**Background**

Workshops run hand-held air tools from light plastic tube. Fitters change tools many times a shift, often with one hand holding the tool and with oil on their fingers. They need a quick coupler for the end of the air line: a socket that takes the tool's plug at one end and the tube at the other.

**Goals**

- Push the plug in with one hand; it locks by itself. A pull on the line must not free it.
- The line closes by itself when the plug leaves.
- Tube goes in and comes out without tools.
- Coupling takes at most 120 N at 0.6 MPa. Release takes at most 40 N of hand force at full pressure.
- Later versions for other tube sizes should change only the tube end.

**Constraints**

- Volume: 50,000 a year. Factory cost aim: 4 euros, assembled.
- Air: 0.6 MPa usual, 1.5 MPa maximum. No yielding or parting at 6 MPa.
- An 80 N tug on the tube at 1.5 MPa must not part either connection.
- Air passage: at least 28 mm² throughout, equal to the tube's 6 mm bore.
- Plug: Japanese pattern, size 20. Shank 13 mm, nose 11 mm, bore 7.5 mm; tip to shoulder 7 mm, tip to groove centre 12.5 mm. The lock must enter the groove to a circle of 11.5 mm or less. The two lengths are provisional until plugs in use are measured.
- Tube: polyamide or polyurethane, 8 mm outside, 7.85 to 8.15 mm.
- Size: at most 75 mm long and 30 mm across. Mass: at most 125 g, as it hangs on the tube.
- Workshop air with oil and condensate, -20 to +60 °C.

The designer's answer:

**What the air and the hand ask**

1. **The plug load sets the latch.** The plug pattern leads to a valve stem sealed in an 11.2 mm bore, 98.5 mm². At 1.5 MPa that pushes the plug out with 148 N. The springs add about 27 N and the tug 80 N, so 255 N in all. At 6 MPa, air and springs alone pull with 591 + 27 = 618 N, so I size the front body for 620 N.

2. **The tube load sets the grip.** Air on an 8 mm tube gives 75 N, so the teeth hold 155 N with the tug. Air on the tube seal adds 72 N, and the part that closes the tube end carries about 230 N. At 6 MPa the air alone puts 98.5 × 6 = 591 N on it, so I size it for 600 N.

**Locking with one hand**

3. **Six balls under a sliding sleeve.** If the balls could fall inward when the socket is empty, the 13 mm shank would not pass until a second hand drew the sleeve back. A spring-loaded support ring, 13 mm across, therefore holds the balls out. The plug pushes the ring back 5.6 mm and takes its place. When the groove arrives, the sleeve's 45° ramp drives the balls in and the sleeve jumps 3.7 mm forward.

4. **Ball size and count.** The balls are 4.5 mm. Locked under a 20.3 mm land they close to 20.3 - 2 × 4.5 = 11.3 mm. Six leave webs of about 2.6 mm between the holes; eight would leave about 0.9 mm. The land is cylindrical, so a pull on the plug presses it outward and cannot slide it open.

5. **A steel sleeve, at the cost of mass.** Aluminium would save about 17 g. But each ball bears on a small spot, at an estimated 2,000 MPa at full pressure, and would dent it. The sleeve is free-cutting steel, case-hardened to 58 HRC and greased. Two knurled bands and a groove give oily fingers a hold.

**Closing the line**

6. **A plain poppet, not a balanced one.** Line pressure holds the valve shut on a sealing circle of about 12.25 mm, 118 mm². At 0.6 MPa opening takes 71 N of air and 20 N of springs: 91 N plus friction. A balanced valve would need another sliding seal and a part to carry it. The cost aim and the 120 N limit both favour the plain one.

7. **Seal first, then open.** A rubber seal stands 0.4 mm proud of the poppet's nose, so the plug touches rubber before it lifts the valve 3 mm. The poppet's head corners stop on the brass guide. That fixes the seat O-ring's squeeze at 24%, whatever the pressure.

8. **Passage.** The poppet's bore is 7 mm, 38.5 mm². Four 4 mm windows give 50 mm², and the gap around the waist 40 mm². The main seal's 7.2 mm bore is 41 mm²; squeezed flat, the rubber takes about 4 mm² of it. The narrowest place is thus about 37 mm².

**Two joints in the body**

9. **Front body, rear body and tube fitting are separate.** A one-piece rear would be lighter, but every tube size would then need a new valve housing. The fitting screws in with a G 1/4 thread, so another tube end can replace it in production. The M19 x 1 joint between the bodies clamps the guide's flange and lets the valve go in from the front.

10. **The fitting is made in-house.** Its stud carries a 9.4 mm pocket, 6 mm deep, for the valve spring, and a neck for the port O-ring. A stock fitting would need the pocket added.

**Holding the tube**

11. **Grab ring, not a compression nut.** A nut needs a spanner. Twelve teeth of 0.25 mm stainless spring strip lean inward at 45° to a 7.7 mm circle, so they touch even a 7.85 mm tube and bite harder under a pull. Eight might hold only 250 N in polyamide, less than the 302 N with which 6 MPa pushes the tube out; twelve should hold about 375 N. They share the rim's spring, about 1.3 N to a tip, so their first bite must be tested. An 8 x 2 mm O-ring in an 11.2 mm gland is squeezed 20%, or 16 to 24% over the tube's tolerance.

12. **A screwed bush closes the fitting.** A pressed one would save two threads and a locking step, but its loosest fit, 0.014 mm on two narrow ribs, may not hold the 591 N. An M14 x 0.5 thread with 3.5 mm of full turns has about π × 13.5 × 3.5 / 2 = 74 mm² in shear, which sees 8 MPa. The 13.3 mm grab ring passes the thread's 13.46 mm crests. The flange is a 16 mm hexagon, so a socket reaches it over the 15.6 mm release ring.

13. **The release ring can give way.** It moves 0.9 mm forward to spread the teeth and 0.4 mm back, so that it does not prop them open under a pull.

**How each part is made at 50,000 a year**

- Front body, rear body, sleeve: free-cutting steel, turned from round bar. The hardened faces have at least 0.1 mm of play on diameter, so none is ground. Nickel on the bodies, black zinc on the sleeve. The sleeve is knurled while solid, as its finished wall is only 0.8 mm in places.
- Support ring, guide: turned brass. Poppet, fitting body and bush: brass hexagon bar, 13 mm across flats for the poppet and 16 mm for the other two, which saves milling.
- Release ring: ductile brass, because its nose is flared after it passes the bush.
- Grab ring: progressive die. Backing ring: moulded acetal. Main seal: moulded nitrile.
- Springs: coiled stainless wire.
- Bought: six hardened stainless balls and five nitrile O-rings.

**Assembly, valve first**

1. Fit the seat and stem O-rings and main seal to the poppet. Fit the body O-ring to the guide, grease the poppet and push it in from behind.
2. Push this valve into the rear body.
3. Pass the release ring through the bush and flare its nose.
4. Load the fitting body with tube O-ring, backing ring and grab ring, teeth inward. Screw in the bush with thread locker, to 2 N m, and fit the port O-ring.
5. Stand the front body nose down. Add support ring, support spring and greased balls.
6. Slide on the sleeve and its spring, and latch the balls on a dummy plug with a pocket for each. This holds the front body, which has no spanner flats.
7. Screw on the rear body with thread locker, to 4 N m.
8. Drop in the valve spring, screw in the fitting with thread locker, and leak test with and without a plug.

**Check against the brief**

- One-hand coupling, self-closing line, tool-free tube: drawn, to be tried on samples.
- Coupling force: to be tested. 91 N plus friction, perhaps 100 N, at 0.6 MPa.
- Release force: to be tested. About 14 N of spring as the land leaves the balls, plus 17.5 N of friction (175 N × 0.1), is 31.5 N. It depends on the grease: at a friction of 0.15 it reaches 40 N, and the sleeve spring must then be softer.
- Other tube sizes: met; only the fitting and its contents change.
- Cost: not costed; quotes must be set beside the 4 euros before release. The plain valve, hexagon bar and unground parts serve it; the screwed bush adds two threads.
- 6 MPa: to be tested. The valve room's wall sees 6 × 16 / (2 × 1.4) = 34 MPa, and the bush's thread 8 MPa. The tube is pushed out with 50.3 × 6 = 302 N; the twelve teeth should hold about 250 × 12 / 8 = 375 N at worst in polyamide, and soft polyurethane is the doubt; if it slips, the grab ring needs wider teeth. A latched plug pulls with 618 N. The front body's thinnest ring, 47 mm² between the M19 thread's root and the 16 mm bore, then sees 13 MPa. The balls' contact pressure on the sleeve's land is about 1.5 times that at 1.5 MPa, and may mark it; the balls may mark their holes too. If so, the land needs a deeper case and the holes a hard one. The fitting's web, below, is nearest to yield.
- 80 N tug: to be tested. The teeth should hold about 375 N or more in polyamide, against 155 N; soft polyurethane is the doubt. The bush carries 230 N and is sized for 600 N. At the plug end, the 255 N is within the 620 N that the front body is sized for.
- Passage: met, about 37 mm² where 28 is asked.
- Plug: met for the given sizes, with a 13.2 mm mouth and an 11.3 mm ball circle (at most 11.5). Measure real plugs before release, since valve lift and latching depend on the two lengths.
- Tube range: met; the bore is 8.2 mm and the teeth open to 8.3 mm, for tube up to 8.15 mm.
- Size: met. 65 mm long, 66.1 mm with sleeve and release ring at their outer stops; 26.5 mm across. The limits are 75 and 30 mm.
- Mass: met by estimate, to be weighed. Steel parts 72.5 g, brass 40.2 g, springs, balls, seals and the rest 7.2 g: 120 g in all, under the 125 g limit. The steel sleeve leaves little to spare, so the rear body has an 18.8 mm neck and a hexagon of 19 mm across flats. With 20.4 and 21 mm it would weigh 8 g more and miss the limit by 3 g.
- Temperature and condensate: to be tested. Nitrile, brass, stainless and plated steel are chosen for them.
- Wear over many changes a shift: not shown; the latch, springs and seals need a cycling test.

Weak spots still open:

- Coupling at the full 1.5 MPa takes about 118 × 1.5 + 20 = 197 N plus friction, about all a hand can give. The buyer must say whether plugs go in at that pressure; if so, the valve must be balanced.
- The fitting has a web only 1.25 mm thick between its neck and the tube gland. Tightening to 14 N m can load it with 7 kN over 44 mm², 160 MPa in shear, not far below yield. Air at 6 MPa adds to it, so the web must be thickened or the torque cut.
- The grab ring's rim is highly stressed at full release; first samples need checking for permanent set. If they set, thinner strip and a fresh bite test are needed.

design.py (build123d, millimetres) builds the pieces and their assembly, and ends with product, the parts list, where each made piece names the folder of its shop programs. Its other words: bodies: what moves as one, the first standing still; joins: how the copies of a body hold; joints: a tree, each at 0 in the pose drawn; stops: copies that meet at the end of a range; followers: pushed along until they touch; springs: their two ends; order: each copy with the way it comes from, and how far; show: about six seconds of the product at work; stands: false if it is held, hung or bolted down; pushed: stays until it is moved on; bends: pressed aside as the other moves; yearly: how many are made in a year; spec: the ratings, loads, sizes and flows of such a product.

FILE: design.py
"""One-touch air coupler socket with a push-in tube fitting, empty and cocked."""

from math import cos, radians, sin, sqrt, tan

from build123d import *


# Each piece is drawn along z from its front face. A name that ends in _AT is a depth behind the nose.
PLAY, LOOSE, EDGE = 0.1, 0.3, 0.2  # running fit, free fit, broken edge
LEAD_L, LEAD_ANGLE = 0.6, 25  # lead-ins for spigots and O-rings

# Standard faces
PLUG_D, PLUG_NOSE_D = 13, 11  # Japanese-pattern size 20 plug with a 7.5 bore
PLUG_NOSE_L, PLUG_REACH = 7, 12.5  # assumed, from its tip to its shoulder and to the middle of its groove
OVERTRAVEL = 1.2  # room for a longer plug
TUBE_D = 8  # ISO 14743 push-in tube
THREAD_D, THREAD_PITCH, THREAD_CHAMFER = 19, 1, 0.7  # DIN 13-5 M19x1 between the bodies
PIPE_D, PIPE_PITCH, PIPE_L, PIPE_CHAMFER = 13.157, 25.4 / 19, 9.5, 0.9  # ISO 228-1 G 1/4 stud
RELIEF_W, COUNTERSINK = 1.5, 0.3  # at the ends of the inside M19x1

# Front body and lock balls
NOSE_D, NOSE_L, NOSE_CHAMFER, CAGE_D = 21.6, 2.2, 0.3, 20
FRONT_L, FRONT_BORE, FRONT_STEP, FRONT_FILLET = 24, 16, 7.7, 0.5
BALLS, BALL_AT = 6, 4.6
BALL_D, BALL_DROP = 4.5, 1.05
BALL_HOLE, BALL_HOLE_DEPTH, DRILL_POINT = 4.6, 3, 118
BALL_SEAT = 4.2  # keeps a ball from falling into the bore

# Sleeve
SLEEVE_D, SLEEVE_L, SLEEVE_AT = 26.5, 31, 3
SLEEVE_ROUND, SLEEVE_CHAMFER, RECESS_D = 1, 0.5, 22.4
GROOVE_D, GROOVE_FROM, GROOVE_TO, GROOVE_FLANK, GROOVE_FILLET = 24.5, 4.7, 9.6, 0.6, 0.5
KNURL_STARTS, KNURL_PITCH, KNURL_DEPTH, KNURL_ROOT = 60, 1.4, 0.3, 0.1  # pitch and root along the axis
LAND_D, LAND_TO = CAGE_D + LOOSE, 8.7  # the hard, greased land locks the balls
CHAMBER_D, SLEEVE_BORE, SLEEVE_PULL = 22.9, 24.3, 0.5

# Rear body
HEX_AF, HEX_CORNERS, HEX_AT, HEX_L, HEX_CHAMFER = 19, 20.8, 37, 7.5, 30
NECK_D = 18.8  # slim, to save mass
REAR_AT, SKIRT_L, SKIRT_CONE = 19, 5, 50  # four turns of thread, stronger than the wall under them
VALVE_ROOM_D, RUN_OUT_D = 16, 13.8
PORT_GLAND_D, PORT_GLAND_L, STUD_NECK_D = 13.6, 1.9, 11.2  # they squeeze the port O-ring by 20%

# Support ring and guide
RING_AT, RING_FLANGE_L, RING_CONE = 3.9, 0.8, 0.5
GUIDE_D, GUIDE_FLANGE_D, GUIDE_FLANGE_L = 12.8, 17.7, 0.8
SPIGOT_D, SPIGOT_L = FRONT_BORE - PLAY, 1.8  # centres the guide on the plug bore
TAIL_L, TAIL_LAND = 2.6, 0.5
TAIL_GROOVE_D, TAIL_GROOVE_W = 14.4, 1.3  # the valve room squeezes the body O-ring by 20%
SEAT_D = 13.8  # a 45 degree cone, which squeezes the seat O-ring by 24% as the poppet's head meets the guide

# Poppet and main seal
VALVE_LIFT, PORT_D, PORT_POINT = 3, 7, 140
POCKET_L, SEAL_PROUD = 2, 0.4  # the plug's end face lifts the poppet by pressing on the seal
SEAL_D, SEAL_BORE, SEAL_FLANGE_D, SEAL_FLANGE_L = 9.2, 7.2, 9.8, 1
WAIST_D, STEM_GROOVE_FROM, STEM_GROOVE_W = 8.6, 2.8, 2  # the guide squeezes the stem O-ring by 13%
WAIST_FROM, WINDOWS, WINDOW_D = 6.4, 4, 4
SEAT_GROOVE_D, SEAT_GROOVE_W, SEAT_LAND = 9.7, 1.8, 0.3
HEAD_AF, HEAD_D, HEAD_L, HEAD_FLOOR = 13, 14.8, 1.4, 0.8  # the corners are its stops, air passes the flats

# Fitting body
FITTING_AF, FITTING_CORNERS, FITTING_HEX_L = 16, 18.3, 13
FITTING_END_D, FITTING_END_L, FITTING_ROUND = 15.6, 1.6, 0.2  # its end face seats the bush
SHOULDER_L, TUBE_DEPTH, SPRING_SEAT_D, SPRING_SEAT_L = 0.5, 20.5, 9.4, 6
GLAND_D, GLAND_L = 11.2, 2.6  # the tube squeezes its O-ring radially by 20%

# Backing ring, grab ring, retaining bush and release ring
BACKING_L, BACKING_FLOOR, BACKING_FILLET, DRAFT = 3.5, 0.8, 0.4, 1
BACKING_CONE_D, BACKING_RIM_D = 9.2, 12.4  # room for the spread teeth
STRIP, RIM_BORE, GULLET_ROUND, PUNCH_ROUND = 0.25, 11.9, 0.3, 0.15
TEETH, TOOTH_ANGLE, TOOTH_BEND = 12, 45, 1
TOOTH_ROOT_D, TOOTH_W, TOOTH_TIP_D = 11.1, 1.4, 7.7  # each tip presses into the tube with 1.3 N
BUSH_FLANGE_L = 2.5  # a hexagon as wide as the fitting's, for a socket that passes over the release ring
BUSH_SEAT_D, BUSH_L, BUSH_BORE, CATCH_D = 13.5, 7.3, 10, 11
BUSH_THREAD_D, BUSH_PITCH, BUSH_THREAD_L = 14, 0.5, 4  # M14x0.5, which the grab ring can pass
BUSH_D, BUSH_NECK_L = 13, 1  # plain ends of the bush, ahead of its thread and behind it
BUTTON_D, BUTTON_L, BUTTON_ROUND, RELEASE_PUSH = 15.6, 2, 0.7, 0.9
BEAD, BEAD_LAND = 0.4, 0.3  # keeps the release ring in the bush
RELEASE_FLOAT = 0.4  # the release ring gives way as a pull on the tube closes the teeth, then backs them

SPRINGS = {  # wire, outside diameter, active coils, free length
    "Sleeve spring": (1.2, 22.1, 2, 23),
    "Support spring": (0.9, 15.1, 3, 29),
    "Valve spring": (0.8, 9, 4, 18),
}
O_RINGS = {  # bore, cord
    "O-ring": (TUBE_D, 2),
    "Stem O-ring": (8.5, 1.5),
    "Seat O-ring": (9.5, 1.5),
    "Body O-ring": (14, 1),
    "Port O-ring": (11, 1.5),
}

FRONT_TURN, REAR_TURN, FITTING_TURN = -10, 25, 15  # where the threaded pieces come tight

# Latch sizes that follow
MOUTH_D = PLUG_D + 2 * PLAY
RING_D, RING_BORE = PLUG_D, PLUG_NOSE_D + 2 * PLAY  # the balls pass from a leaving plug onto the ring without a step
RING_L = FRONT_STEP - RING_AT + RING_FLANGE_L
RING_LATCHED = BALL_AT + PLUG_REACH - PLUG_NOSE_L - PLAY - RING_CONE - RING_AT  # as far as a latched plug pushes it
RING_TRAVEL = RING_LATCHED + OVERTRAVEL
BALL_R = (RING_D + BALL_D) / 2
BALL_RISE = (RECESS_D - BALL_D) / 2 - BALL_R
LAND_FROM = BALL_AT + BALL_R + BALL_D / sqrt(2) - LAND_D / 2 - SLEEVE_AT  # the 45 degree ramp bears on the balls
SLEEVE_LOCK = SLEEVE_AT + LAND_FROM - (NOSE_D - LAND_D) / 2 - (NOSE_L - EDGE)  # the ramp meets the nose flange
SKIRT_D = SLEEVE_BORE - LOOSE
THREAD_FROM = REAR_AT - 2 * THREAD_PITCH

# Valve sizes that follow
HEX_FROM = HEX_AT - REAR_AT
REAR_L = HEX_FROM + HEX_L
FITTING_AT = HEX_AT + HEX_L - PIPE_L
GUIDE_AT, TAIL_AT = RING_AT + RING_L + RING_TRAVEL, FRONT_L + GUIDE_FLANGE_L
SEAT_AT = TAIL_AT + TAIL_L
GUIDE_L, GUIDE_SEAT = SEAT_AT - GUIDE_AT, TAIL_AT - REAR_AT
TAIL_D, TAIL_GROOVE_FROM = VALVE_ROOM_D - 2 * PLAY, TAIL_AT + TAIL_LAND - GUIDE_AT
POPPET_AT, VALVE_STOP = BALL_AT + PLUG_REACH - VALVE_LIFT, VALVE_LIFT + OVERTRAVEL
SEAL_L = POCKET_L + SEAL_PROUD
STEM_D, STEM_L = RING_BORE - PLAY, SEAT_AT - POPPET_AT
WAIST_TO = STEM_L - SEAT_GROOVE_W - SEAT_LAND
WAIST_CONE = (STEM_D - WAIST_D) / 2
HOLLOW_L = WAIST_FROM + EDGE + WINDOW_D
ROOM_TO = SEAT_AT + HEAD_L + VALVE_STOP - REAR_AT
SPRING_SPAN = {
    "Sleeve spring": (SLEEVE_AT + LAND_TO, REAR_AT),
    "Support spring": (RING_AT + RING_L, FRONT_L - SPIGOT_L),
    "Valve spring": (SEAT_AT + HEAD_FLOOR, FITTING_AT + SPRING_SEAT_L),
}

# Tube fitting sizes that follow
LEAD_D = 2 * LEAD_L * tan(radians(LEAD_ANGLE))
TUBE_BORE = TUBE_D + 2 * PLAY
FITTING_L = PIPE_L + SHOULDER_L + FITTING_HEX_L + FITTING_END_L
BUSH_THREAD_TO = BUSH_L - BUSH_NECK_L
BUSH_THREAD_FROM = BUSH_THREAD_TO - BUSH_THREAD_L
BUSH_AT = FITTING_AT + FITTING_L - BUSH_L
TAP_TO = FITTING_L - BUSH_L + BUSH_THREAD_FROM - BUSH_NECK_L  # the fitting's thread runs on past the bush's
GRAB_AT, GRAB_D = BUSH_AT - STRIP, BUSH_SEAT_D - 2 * PLAY
BACKING_AT = GRAB_AT - 2 * PLAY - BACKING_L  # the play lets the rim twist as the teeth spread
LENGTH = BUSH_AT + BUSH_L + BUSH_FLANGE_L + RELEASE_PUSH + BUTTON_L
TUBE_STOP = LENGTH - TUBE_DEPTH - FITTING_AT
KNEE_R = TOOTH_ROOT_D / 2 - (TOOTH_BEND + STRIP) * sin(radians(TOOTH_ANGLE))
KNEE_H = (TOOTH_BEND + STRIP) * (1 - cos(radians(TOOTH_ANGLE)))
TOOTH_L = (KNEE_R - TOOTH_TIP_D / 2) / cos(radians(TOOTH_ANGLE))
SPREADER_D, RELEASE_D = TUBE_BORE + 2 * EDGE, BUSH_BORE - 2 * PLAY
RELEASE_AT = BUSH_AT - KNEE_H - (KNEE_R - SPREADER_D / 2) * tan(radians(TOOTH_ANGLE))  # its nose rests on the teeth
RELEASE_L = LENGTH - RELEASE_AT
BEAD_TO = ((RELEASE_D - SPREADER_D) / 2 + BEAD) / tan(radians(LEAD_ANGLE)) + BEAD_LAND
CATCH_L = RELEASE_AT + BEAD_TO + BEAD - PLAY + RELEASE_FLOAT - BUSH_AT

UP = (Align.CENTER, Align.CENTER, Align.MIN)


def half_section(*corners):
    """Sketches the outline of a turned piece from (diameter, z) corners."""
    Polygon(*[(d / 2, z) for d, z in corners], align=None)


def bore(d, start, end):
    """Cuts a round room on the axis."""
    with Locations((0, 0, start)):
        Cylinder(d / 2, end - start, align=UP, mode=Mode.SUBTRACT)


def lead_in(d, mouth, way):
    """Flares a bore for an O-ring; way is 1 if the bore runs back from its mouth, and -1 if forward."""
    with Locations(Plane((0, 0, mouth), z_dir=(0, 0, way))):
        Cone((d + LEAD_D) / 2, d / 2, LEAD_L, align=UP, mode=Mode.SUBTRACT)


def notch(d, start, width):
    """Takes an outside groove out of a half section."""
    with Locations((d / 2, start)):
        Rectangle(d, width, align=Align.MIN, mode=Mode.SUBTRACT)


def rims(piece, *corners):
    """The round edges of a piece at (diameter, z)."""
    circles = piece.edges().filter_by(GeomType.CIRCLE)
    return [e for e in circles for d, z in corners if abs(2 * e.radius - d) + abs(e.arc_center.Z - z) < 1e-4]


def rise(large_d, small_d, angle):
    """Length of a cone between two diameters, at an angle to the end face."""
    return (large_d - small_d) / 2 * tan(radians(angle))


def make_front_body():
    seat = BALL_HOLE_DEPTH + rise(BALL_HOLE, BALL_SEAT, 90 - DRILL_POINT / 2)
    with BuildPart() as ball_hole:
        with BuildSketch(Plane.XZ):
            half_section((0, -FRONT_FILLET), (BALL_HOLE, -FRONT_FILLET), (BALL_HOLE, BALL_HOLE_DEPTH),
                         (BALL_SEAT, seat), (BALL_SEAT, BALL_D), (0, BALL_D))
        revolve()
    with BuildPart() as body:
        with BuildSketch(Plane.XZ):
            half_section((MOUTH_D, 0), (NOSE_D, 0), (NOSE_D, NOSE_L), (CAGE_D, NOSE_L),
                         (CAGE_D, FRONT_STEP - rise(CAGE_D, THREAD_D, 30)), (THREAD_D, FRONT_STEP),
                         (THREAD_D, FRONT_L), (MOUTH_D, FRONT_L))
        revolve()
        bore(FRONT_BORE, FRONT_STEP, FRONT_L)
        chamfer(rims(body, (NOSE_D, 0)), NOSE_CHAMFER)
        chamfer(rims(body, (NOSE_D, NOSE_L), (MOUTH_D, 0), (MOUTH_D, FRONT_STEP), (FRONT_BORE, FRONT_L)), EDGE)
        chamfer(rims(body, (THREAD_D, FRONT_L)), THREAD_CHAMFER)
        fillet(rims(body, (CAGE_D, NOSE_L), (FRONT_BORE, FRONT_STEP)), FRONT_FILLET)
        with Locations((0, 0, BALL_AT)), PolarLocations(CAGE_D / 2, BALLS):
            add(ball_hole.part, rotation=(0, -90, 0), mode=Mode.SUBTRACT)
    return body.part


def sleeve_blank():
    with BuildPart() as sleeve:
        with BuildSketch(Plane.XZ):
            half_section((RECESS_D, 0), (SLEEVE_D, 0), (SLEEVE_D, SLEEVE_L), (LAND_D, SLEEVE_L),
                         (LAND_D, LAND_FROM), (RECESS_D, LAND_FROM - rise(RECESS_D, LAND_D, 45)))
        revolve()
        with BuildSketch(Plane.XZ) as finger_groove:
            half_section((GROOVE_D, GROOVE_FROM), (SLEEVE_D, GROOVE_FROM - GROOVE_FLANK),
                         (SLEEVE_D, GROOVE_TO + GROOVE_FLANK), (GROOVE_D, GROOVE_TO))
            fillet(finger_groove.vertices().group_by(Axis.X)[0], GROOVE_FILLET)
        revolve(mode=Mode.SUBTRACT)
        bore(CHAMBER_D, LAND_TO, SLEEVE_L)  # spring chamber
        bore(SLEEVE_BORE, REAR_AT - SLEEVE_PULL - SLEEVE_AT, SLEEVE_L)  # its step stops on the rear body
        fillet(rims(sleeve, (SLEEVE_D, 0)), SLEEVE_ROUND)
        chamfer(rims(sleeve, (SLEEVE_D, SLEEVE_L)), SLEEVE_CHAMFER)
        chamfer(rims(sleeve, (RECESS_D, 0), (SLEEVE_BORE, SLEEVE_L)), EDGE)
    return sleeve.part


def make_sleeve():
    """Diamond knurl on both bands: one slice of the blank is knurled, and its skin is patterned all round."""
    root, step, row = SLEEVE_D / 2 - KNURL_DEPTH, 360 / KNURL_STARTS, KNURL_PITCH / 2
    side = (KNURL_PITCH - KNURL_ROOT) / sqrt(2)
    with BuildPart() as diamond:  # a square pyramid on the root diameter
        with Locations(Location((sqrt(root**2 - row**2), 0, 0), (45, 0, -90))):
            Wedge(side, side / 2, side, *[side / 2] * 4, align=(Align.CENTER, Align.MIN, Align.CENTER))
    with BuildPart() as knurled:
        Cylinder(root, SLEEVE_L, rotation=(0, 0, 180), align=UP)
        with Locations([Location((0, 0, i * row), (0, 0, j * step / 2))
                        for i in range(round(SLEEVE_L / row) + 1) for j in range(3) if (i + j) % 2]):
            add(diamond.part)
        Cylinder(SLEEVE_D, SLEEVE_L, step, align=None, mode=Mode.INTERSECT)
        add(sleeve_blank(), mode=Mode.INTERSECT)
    cut_sides = knurled.faces().filter_by(GeomType.PLANE).sort_by(SortBy.AREA)[-2:]
    skin = Shell([face for face in knurled.faces() if face not in cut_sides])
    return Solid(Shell([face for turn in PolarLocations(0, KNURL_STARTS) for face in (turn * skin).faces()]))


def make_rear_body():
    bevel = rise(HEX_CORNERS, NECK_D, HEX_CHAMFER)
    with BuildPart() as body:
        with BuildSketch(Plane.XZ):
            half_section((PIPE_D, 0), (SKIRT_D, 0), (SKIRT_D, SKIRT_L),
                         (NECK_D, SKIRT_L + rise(SKIRT_D, NECK_D, SKIRT_CONE)), (NECK_D, HEX_FROM),
                         (HEX_CORNERS, HEX_FROM + bevel), (HEX_CORNERS, REAR_L - bevel), (NECK_D, REAR_L),
                         (PIPE_D, REAR_L))
        revolve()
        bore(THREAD_D, 0, GUIDE_SEAT)  # M19x1; the guide's flange is clamped on its floor
        bore(THREAD_D + LOOSE, GUIDE_SEAT - RELIEF_W, GUIDE_SEAT)
        bore(VALVE_ROOM_D, GUIDE_SEAT, ROOM_TO)  # its floor stops the poppet
        lead_in(VALVE_ROOM_D, GUIDE_SEAT, 1)
        bore(RUN_OUT_D, ROOM_TO, REAR_L - PIPE_L)  # G 1/4 from here on
        bore(PORT_GLAND_D, REAR_L - PORT_GLAND_L, REAR_L)
        lead_in(PORT_GLAND_D, REAR_L, -1)
        chamfer(rims(body, (THREAD_D, 0)), COUNTERSINK)
        chamfer(rims(body, (SKIRT_D, 0)), EDGE)
        with BuildSketch(Plane.XY.offset(HEX_FROM)):  # spanner flats
            Circle(SKIRT_D / 2)
            RegularPolygon(HEX_AF / 2, 6, major_radius=False, mode=Mode.SUBTRACT)
        extrude(amount=HEX_L, mode=Mode.SUBTRACT)
    return body.part


def make_support_ring():
    flange_d, shoulder = FRONT_BORE - LOOSE, RING_L - RING_FLANGE_L
    with BuildPart() as ring:
        with BuildSketch(Plane.XZ):
            half_section((RING_BORE, 0), (RING_D, 0), (RING_D, shoulder), (flange_d, shoulder),
                         (flange_d, RING_L), (RING_BORE, RING_L))
        revolve()
        chamfer(rims(ring, (RING_BORE, 0)), RING_CONE)  # takes the plug's shoulder
        chamfer(rims(ring, (RING_D, 0)), EDGE / 2)
        chamfer(rims(ring, (flange_d, shoulder)), FRONT_FILLET - LOOSE / 2)
    return ring.part


def make_guide():
    """The poppet's bearing and seat."""
    spigot, flange, tail = FRONT_L - SPIGOT_L - GUIDE_AT, FRONT_L - GUIDE_AT, TAIL_AT - GUIDE_AT
    with BuildPart() as guide:
        with BuildSketch(Plane.XZ):
            half_section((RING_BORE, 0), (GUIDE_D, 0), (GUIDE_D, spigot), (SPIGOT_D - LEAD_D, spigot),
                         (SPIGOT_D, spigot + LEAD_L), (SPIGOT_D, flange), (GUIDE_FLANGE_D, flange),
                         (GUIDE_FLANGE_D, tail), (TAIL_D, tail), (TAIL_D, GUIDE_L), (RING_BORE, GUIDE_L))
            notch(TAIL_GROOVE_D, TAIL_GROOVE_FROM, TAIL_GROOVE_W)
        revolve()
        chamfer(rims(guide, (RING_BORE, GUIDE_L)), (SEAT_D - RING_BORE) / 2)
        chamfer(rims(guide, (GUIDE_D, 0), (RING_BORE, 0)), EDGE)
    return guide.part


def make_main_seal():
    """As moulded, before the plug's end face squeezes it."""
    with BuildPart() as seal:
        Cylinder(SEAL_D / 2, SEAL_L, align=UP)
        with Locations((0, 0, SEAL_L - SEAL_FLANGE_L)):
            Cylinder(SEAL_FLANGE_D / 2, SEAL_FLANGE_L, align=UP)
        bore(SEAL_BORE, 0, SEAL_L)
        chamfer(rims(seal, (SEAL_BORE, 0)), SEAL_PROUD)
        chamfer(rims(seal, (SEAL_D, 0)), EDGE)
    return seal.part


def make_poppet():
    back, point = STEM_L + HEAD_L, HOLLOW_L + rise(PORT_D, 0, 90 - PORT_POINT / 2)
    with BuildPart() as poppet:
        with BuildSketch(Plane.XZ):
            half_section((PORT_D, 0), (STEM_D, 0), (STEM_D, WAIST_FROM), (WAIST_D, WAIST_FROM),
                         (WAIST_D, WAIST_TO - WAIST_CONE), (STEM_D, WAIST_TO), (STEM_D, STEM_L), (HEAD_D, STEM_L),
                         (HEAD_D, back), (0, back), (0, point), (PORT_D, HOLLOW_L))
            notch(WAIST_D, STEM_GROOVE_FROM, STEM_GROOVE_W)
            notch(SEAT_GROOVE_D, STEM_L - SEAT_GROOVE_W, SEAT_GROOVE_W)
        revolve()
        bore(SEAL_D, 0, POCKET_L)
        bore(SEAL_FLANGE_D, POCKET_L - SEAL_FLANGE_L, POCKET_L)
        bore(SPRING_SEAT_D, STEM_L + HEAD_FLOOR, back)
        chamfer(rims(poppet, (STEM_D, 0)), EDGE)
        with Locations((0, 0, HOLLOW_L - WINDOW_D / 2)), PolarLocations(0, WINDOWS // 2, 180 / WINDOWS, 180):
            Cylinder(WINDOW_D / 2, HEAD_D, rotation=(0, 90, 0), mode=Mode.SUBTRACT)
        with BuildSketch():  # hexagon bar
            RegularPolygon(HEAD_AF / 2, 6, major_radius=False)
        extrude(amount=back, mode=Mode.INTERSECT)
    return poppet.part

def make_fitting_body():
    bevel, floor = rise(FITTING_CORNERS, FITTING_END_D, HEX_CHAMFER), BACKING_AT - FITTING_AT
    hex_from, hex_to = PIPE_L + SHOULDER_L, FITTING_L - FITTING_END_L
    with BuildPart() as body:
        with BuildSketch(Plane.XZ):
            half_section((PORT_D, 0), (PIPE_D, 0), (PIPE_D, PIPE_L), (FITTING_END_D, PIPE_L), (FITTING_END_D, hex_from),
                         (FITTING_CORNERS, hex_from + bevel), (FITTING_CORNERS, hex_to - bevel),
                         (FITTING_END_D, hex_to), (FITTING_END_D, FITTING_L), (PORT_D, FITTING_L))
            notch(STUD_NECK_D, PIPE_L - PORT_GLAND_L, PORT_GLAND_L)
        revolve()
        bore(SPRING_SEAT_D, 0, SPRING_SEAT_L)
        bore(TUBE_BORE, TUBE_STOP, floor)
        bore(GLAND_D, floor - GLAND_L, floor)
        lead_in(GLAND_D, floor, -1)
        bore(BUSH_SEAT_D, floor, FITTING_L)
        bore(BUSH_THREAD_D, TAP_TO, FITTING_L)  # M14x0.5
        chamfer(rims(body, (PIPE_D, 0)), PIPE_CHAMFER)
        chamfer(rims(body, (SPRING_SEAT_D, 0)), COUNTERSINK)
        chamfer(rims(body, (TUBE_BORE, floor - GLAND_L), (BUSH_THREAD_D, FITTING_L)), EDGE)
        fillet(rims(body, (FITTING_END_D, FITTING_L)), FITTING_ROUND)
        with BuildSketch():  # hexagon bar
            RegularPolygon(FITTING_AF / 2, 6, major_radius=False)
        extrude(amount=FITTING_L, mode=Mode.INTERSECT)
    return body.part


def make_backing_ring():
    hole, front_d = TUBE_D + LOOSE, GRAB_D - 2 * BACKING_L * tan(radians(DRAFT))
    with BuildPart() as ring:
        with BuildSketch(Plane.XZ):
            half_section((hole, 0), (front_d, 0), (GRAB_D, BACKING_L), (BACKING_RIM_D, BACKING_L),
                         (BACKING_CONE_D, BACKING_FLOOR), (hole, BACKING_FLOOR))
        revolve()
        fillet(rims(ring, (BACKING_CONE_D, BACKING_FLOOR)), BACKING_FILLET)
    return ring.part


def make_grab_ring():
    """A flat rim on z = 0, with its teeth bent forward."""
    root = TOOTH_ROOT_D / 2
    with BuildPart() as tooth:
        with BuildSketch(Plane.YZ.offset(root)):
            Rectangle(TOOTH_W, STRIP, align=(Align.CENTER, Align.MIN))
        revolve(axis=Axis((root, 0, -TOOTH_BEND), (0, -1, 0)), revolution_arc=TOOTH_ANGLE)
        with BuildSketch(Location((KNEE_R, 0, STRIP - KNEE_H), (0, 180 - TOOTH_ANGLE, 0))) as blade:
            Rectangle(TOOTH_L, TOOTH_W, align=(Align.MIN, Align.CENTER))
            fillet(blade.vertices().group_by(Axis.X)[-1], PUNCH_ROUND)
        extrude(amount=STRIP)
    with BuildPart() as ring:
        with BuildSketch():
            Circle(GRAB_D / 2)
            Circle(RIM_BORE / 2, mode=Mode.SUBTRACT)
            with PolarLocations(root, TEETH):
                Rectangle(RIM_BORE / 2 - root, TOOTH_W, align=(Align.MIN, Align.CENTER))
        extrude(amount=STRIP)
        fillet(ring.edges().filter_by(Axis.Z).group_by(SortBy.DISTANCE)[1], GULLET_ROUND)
        with PolarLocations(0, TEETH):
            add(tooth.part)
    return ring.part


def make_retaining_bush():
    back, bevel = BUSH_L + BUSH_FLANGE_L, rise(FITTING_CORNERS, FITTING_END_D, HEX_CHAMFER)
    with BuildPart() as bush:
        with BuildSketch(Plane.XZ):
            half_section((BUSH_BORE, 0), (BUSH_D, 0), (BUSH_D, BUSH_THREAD_FROM),
                         (BUSH_THREAD_D, BUSH_THREAD_FROM + (BUSH_THREAD_D - BUSH_D) / 2),
                         (BUSH_THREAD_D, BUSH_THREAD_TO), (BUSH_D, BUSH_THREAD_TO), (BUSH_D, BUSH_L),
                         (FITTING_END_D, BUSH_L), (FITTING_CORNERS, BUSH_L + bevel), (FITTING_CORNERS, back - bevel),
                         (FITTING_END_D, back), (BUSH_BORE, back))
        revolve()
        bore(CATCH_D, 0, CATCH_L)
        chamfer(rims(bush, (BUSH_BORE, back)), EDGE)
        with BuildSketch():  # hexagon bar
            RegularPolygon(FITTING_AF / 2, 6, major_radius=False)
        extrude(amount=back, mode=Mode.INTERSECT)
    return bush.part


def make_release_ring(under=0):
    """A stiff sleeve. Its nose is turned under size to pass the bush, and a drift then opens it to the tube's bore."""
    bead_d, button = RELEASE_D + 2 * BEAD - under, RELEASE_L - BUTTON_L
    with BuildPart() as ring:
        with BuildSketch(Plane.XZ):
            half_section((TUBE_BORE - under, BEAD_TO), (TUBE_BORE - under, 0), (SPREADER_D - under, 0),
                         (bead_d, BEAD_TO - BEAD_LAND), (bead_d, BEAD_TO), (RELEASE_D, BEAD_TO + BEAD),
                         (RELEASE_D, button), (BUTTON_D, button), (BUTTON_D, RELEASE_L), (TUBE_BORE, RELEASE_L),
                         (TUBE_BORE, BEAD_TO + BEAD))
        revolve()
        fillet(rims(ring, (BUTTON_D, button), (BUTTON_D, RELEASE_L)), BUTTON_ROUND)
        chamfer(rims(ring, (TUBE_BORE, RELEASE_L)), LEAD_L)
    return ring.part


def coil(name):
    (wire, outer, _, _), (front, back) = SPRINGS[name], SPRING_SPAN[name]
    with BuildPart() as spring:
        with BuildSketch():
            Circle(outer / 2)
            Circle(outer / 2 - wire, mode=Mode.SUBTRACT)
        extrude(amount=back - front)
    return spring.part


def make_sleeve_spring():
    return coil("Sleeve spring")


def make_support_spring():
    return coil("Support spring")


def make_valve_spring():
    return coil("Valve spring")


def make_ball():
    with BuildPart() as ball:
        Sphere(BALL_D / 2)
    return ball.part


def make_o_ring(name):
    """As bought, before its gland squeezes it."""
    hole, cord = O_RINGS[name]
    with BuildPart() as ring:
        Torus((hole + cord) / 2, cord / 2)
    return ring.part


def on_axis(depth):
    return [-depth, 0, SLEEVE_D / 2]


def place(depth, turn=0):
    """Lays a piece on the coupler's axis, with the nose toward +x."""
    return Location(on_axis(depth), (turn, -90, 0))


BALL_PLACES = [place(BALL_AT, FRONT_TURN) * spot for spot in PolarLocations(BALL_R, BALLS)]

if __name__ == "__main__":
    ball = make_ball()
    assembly = Compound(children=[
        place(0, FRONT_TURN) * make_front_body(),  # Front body-1
        place(REAR_AT, REAR_TURN) * make_rear_body(),  # Rear body-1
        place(SLEEVE_AT) * make_sleeve(),  # Sleeve-1
        place(SPRING_SPAN["Sleeve spring"][0]) * make_sleeve_spring(),  # Sleeve spring-1
        *[spot * ball for spot in BALL_PLACES],  # Ball
        place(RING_AT) * make_support_ring(),  # Support ring-1
        place(SPRING_SPAN["Support spring"][0]) * make_support_spring(),  # Support spring-1
        place(GUIDE_AT) * make_guide(),  # Guide-1
        place(TAIL_AT + TAIL_LAND + TAIL_GROOVE_W / 2) * make_o_ring("Body O-ring"),  # Body O-ring-1
        place(POPPET_AT - SEAL_PROUD) * make_main_seal(),  # Main seal-1
        place(POPPET_AT) * make_poppet(),  # Poppet-1
        place(POPPET_AT + STEM_GROOVE_FROM + STEM_GROOVE_W / 2) * make_o_ring("Stem O-ring"),  # Stem O-ring-1
        place(SEAT_AT - O_RINGS["Seat O-ring"][1] / 2) * make_o_ring("Seat O-ring"),  # Seat O-ring-1
        place(SPRING_SPAN["Valve spring"][0]) * make_valve_spring(),  # Valve spring-1
        place(FITTING_AT, FITTING_TURN) * make_fitting_body(),  # Fitting body-1
        place(FITTING_AT + PIPE_L - PORT_GLAND_L / 2) * make_o_ring("Port O-ring"),  # Port O-ring-1
        place(BACKING_AT - GLAND_L + O_RINGS["O-ring"][1] / 2) * make_o_ring("O-ring"),  # O-ring-1
        place(BACKING_AT) * make_backing_ring(),  # Backing ring-1
        place(GRAB_AT) * make_grab_ring(),  # Grab ring-1
        place(BUSH_AT) * make_retaining_bush(),  # Retaining bush-1
        place(RELEASE_AT) * make_release_ring(),  # Release ring-1
    ])

FORWARD, BACK = [1, 0, 0], [-1, 0, 0]
BALL_WAYS = {k: (spot.position - Vector(on_axis(BALL_AT))).normalized() for k, spot in enumerate(BALL_PLACES, 1)}
STEEL, BRASS, DUCTILE_BRASS = "free-cutting steel 11SMnPb30", "brass C360", "brass C260"
WIRE = "stainless steel 304"  # hard-drawn spring wire
SMOKY_NICKEL, DARK_NICKEL, BLACK_ZINC = "#9a8e89 nickel", "#6b6668 nickel", "#202024 zinc"
RATED_BAR, HAND_N = 15, 200  # working pressure, and a hand's full force on a stop


def made(name, material, finish, **more):
    return name, {"folder": name.lower().replace(" ", "_"), "material": material, "finish": finish, **more}


def thread(male, d, pitch, start, end):
    return {"male": male, "d": d, "pitch": pitch, "from": [0, 0, start], "to": [0, 0, end]}


def slide(name, at, axis, low, high, **more):
    return {"name": name, "type": "slide", "on": "body", "moves": name, "at": at, "axis": axis,
            "range": [low, high], **more}


def sprung(moves, name):
    front, back = SPRING_SPAN[name]
    return {"copy": f"{name}-1", "from": ["body", on_axis(back)], "to": [moves, on_axis(front)]}


def put(way, *copies):
    return [{"put": [copy], "from": way, "travel": 35} for copy in copies]


product = {
    "name": "One-touch air coupler socket with push-in tube fitting",
    "yearly": 50000,
    "pieces": dict([
        made("Front body", STEEL, "nickel", threads=[thread(True, THREAD_D, THREAD_PITCH, FRONT_L, THREAD_FROM)]),
        made("Rear body", STEEL, SMOKY_NICKEL,
             threads=[thread(False, THREAD_D, THREAD_PITCH, 0, GUIDE_SEAT - RELIEF_W),
                      thread(False, PIPE_D, PIPE_PITCH, REAR_L - PORT_GLAND_L, REAR_L - PIPE_L)]),
        made("Sleeve", STEEL, BLACK_ZINC),
        made("Sleeve spring", WIRE, "stainless steel"),
        made("Support ring", BRASS, "brass"),
        made("Support spring", WIRE, "stainless steel"),
        made("Guide", BRASS, "brass"),
        made("Main seal", "rubber NBR", "black rubber"),
        made("Poppet", BRASS, "brass"),
        made("Valve spring", WIRE, "stainless steel"),
        made("Fitting body", BRASS, DARK_NICKEL,
             threads=[thread(True, PIPE_D, PIPE_PITCH, 0, PIPE_L - PORT_GLAND_L),
                      thread(False, BUSH_THREAD_D, BUSH_PITCH, FITTING_L, TAP_TO)]),
        made("Backing ring", "acetal (POM)", "white plastic"),
        made("Grab ring", "stainless spring steel 301", "stainless steel", flexible=True),
        made("Retaining bush", BRASS, DARK_NICKEL,
             threads=[thread(True, BUSH_THREAD_D, BUSH_PITCH, BUSH_THREAD_FROM, BUSH_THREAD_TO)]),
        made("Release ring", DUCTILE_BRASS, DARK_NICKEL, set=True),
        ("Ball", {"bought": f"BALL {BALL_D}", "material": "stainless steel 420"}),
        *[(name, {"bought": f"ORING {hole}x{cord}", "material": "rubber NBR"})
          for name, (hole, cord) in O_RINGS.items()],
    ]),
    "bodies": {"body": ["Rear body-1"], "sleeve": ["Sleeve-1"], "support": ["Support ring-1"],
               "valve": ["Poppet-1", "Main seal-1", "Stem O-ring-1", "Seat O-ring-1"],
               "release": ["Release ring-1"], **{f"ball {k}": [f"Ball-{k}"] for k in BALL_WAYS}},
    "joins": [
        ["Main seal-1", "Poppet-1", "snap"],
        # All three threads are screwed tight on thread locker
        ["Retaining bush-1", "Fitting body-1", "glue"],
        ["Fitting body-1", "Rear body-1", "glue"],
        ["Front body-1", "Rear body-1", "glue"],
    ],
    "joints": [
        slide("support", on_axis(RING_AT), BACK, 0, RING_TRAVEL),
        # Only the sleeve's forward stroke waits for the support ring
        slide("sleeve", on_axis(SLEEVE_AT), FORWARD, -SLEEVE_PULL, SLEEVE_LOCK, after={"support": RING_LATCHED}),
        slide("valve", on_axis(POPPET_AT), BACK, 0, VALVE_STOP),
        slide("release", on_axis(LENGTH), FORWARD, -RELEASE_FLOAT, RELEASE_PUSH),
        *[slide(f"ball {k}", BALL_PLACES[k - 1].position, -way, -BALL_RISE, BALL_DROP) for k, way in BALL_WAYS.items()],
    ],
    "stops": [
        {"joint": "support", "at": 0, "between": ["Support ring-1", "Front body-1"]},
        {"joint": "support", "at": RING_TRAVEL, "between": ["Support ring-1", "Guide-1"]},
        {"joint": "sleeve", "at": -SLEEVE_PULL, "between": ["Sleeve-1", "Rear body-1"]},
        {"joint": "sleeve", "at": SLEEVE_LOCK, "between": ["Sleeve-1", "Front body-1"]},
        {"joint": "valve", "at": 0, "between": ["Poppet-1", "Guide-1"]},
        {"joint": "valve", "at": VALVE_STOP, "between": ["Poppet-1", "Rear body-1"]},
        {"joint": "release", "at": -RELEASE_FLOAT, "between": ["Release ring-1", "Retaining bush-1"]},
        {"joint": "release", "at": RELEASE_PUSH, "between": ["Release ring-1", "Retaining bush-1"]},
    ],
    "followers": [{"joint": f"ball {k}", "between": [f"Ball-{k}", "Sleeve-1", "Support ring-1"], "pushed": True}
                  for k in BALL_WAYS],  # a leaving plug lifts them ahead of the support ring
    "bends": [["Grab ring-1", "Release ring-1"]],  # the rim twists by 13 degrees, and the tips open to 8.3
    "springs": [sprung("sleeve", "Sleeve spring"), sprung("support", "Support spring"),
                sprung("valve", "Valve spring")],
    "order": [
        {"group": "poppet", "steps": [
            {"put": ["Poppet-1"]}, *put(FORWARD, "Seat O-ring-1", "Stem O-ring-1", "Main seal-1")]},
        {"group": "valve", "steps": [{"put": ["Guide-1"]}, *put(BACK, "Body O-ring-1", "@poppet")]},
        {"group": "rear", "steps": [{"put": ["Rear body-1"]}, *put(FORWARD, "@valve")]},  # its O-rings hold it together
        {"group": "collar", "steps": [{"put": ["Retaining bush-1"]}, *put(BACK, "Release ring-1")]},
        {"group": "fitting", "steps": [
            {"put": ["Fitting body-1"]}, *put(BACK, "O-ring-1", "Backing ring-1", "Grab ring-1", "@collar"),
            *put(FORWARD, "Port O-ring-1")]},
        {"put": ["Front body-1"]},
        *put(BACK, "Support ring-1", "Support spring-1"),
        *[{"put": [f"Ball-{k}"], "from": way, "travel": 8} for k, way in BALL_WAYS.items()],
        *put(BACK, "Sleeve-1", "Sleeve spring-1"),
        # Latched on a dummy plug with a pocket for each ball, the front body is held against the 4 N m of tightening
        *put(BACK, "@rear", "Valve spring-1", "@fitting"),
    ],
    "show": [
        {"move": {"support": RING_LATCHED - VALVE_LIFT}, "seconds": 0.4},  # a plug goes in
        {"move": {"support": RING_LATCHED, "valve": VALVE_LIFT}, "seconds": 0.4},
        {"move": {"sleeve": SLEEVE_LOCK}, "seconds": 0.8},  # the balls drop and the sleeve locks them
        {"move": {"sleeve": SLEEVE_LOCK}, "seconds": 0.6},
        {"move": {"sleeve": -SLEEVE_PULL}, "seconds": 1.3},  # the hand frees the plug
        {"move": {"support": RING_LATCHED - VALVE_LIFT, "valve": 0}, "seconds": 0.3},
        {"move": {"support": 0}, "seconds": 0.3},
        {"move": {"sleeve": 0}, "seconds": 0.4},
        {"move": {"release": RELEASE_PUSH}, "seconds": 0.8},  # a finger frees the tube
        {"move": {"release": 0}, "seconds": 0.7},
    ],
    "stands": False,  # it hangs on its tube
    "spec": {
        "size": [LENGTH, SLEEVE_D, SLEEVE_D],
        "grams": 120,
        "flows": [{"of": "air", "bar": RATED_BAR, "in": on_axis(LENGTH - TUBE_DEPTH), "out": on_axis(NOSE_L),
                   "open": {"support": RING_LATCHED, "valve": VALVE_LIFT}, "shut": {"valve": 0}, "bore": 6.5}],
        "loads": [{"in": "Rear body-1", "bar": RATED_BAR}, {"in": "Fitting body-1", "bar": RATED_BAR},
                  {"on": "Front body-1", "newtons": 620, "way": FORWARD},  # air at 6 MPa and the springs
                  {"on": "Retaining bush-1", "newtons": 600, "way": BACK},  # air at 6 MPa on the tube and its O-ring
                  {"on": "Poppet-1", "newtons": 200, "way": BACK},  # a plug opens it against the rated pressure
                  *[{"joint": name, "newtons": HAND_N} for name in ("sleeve", "support", "release")]],
    },
}
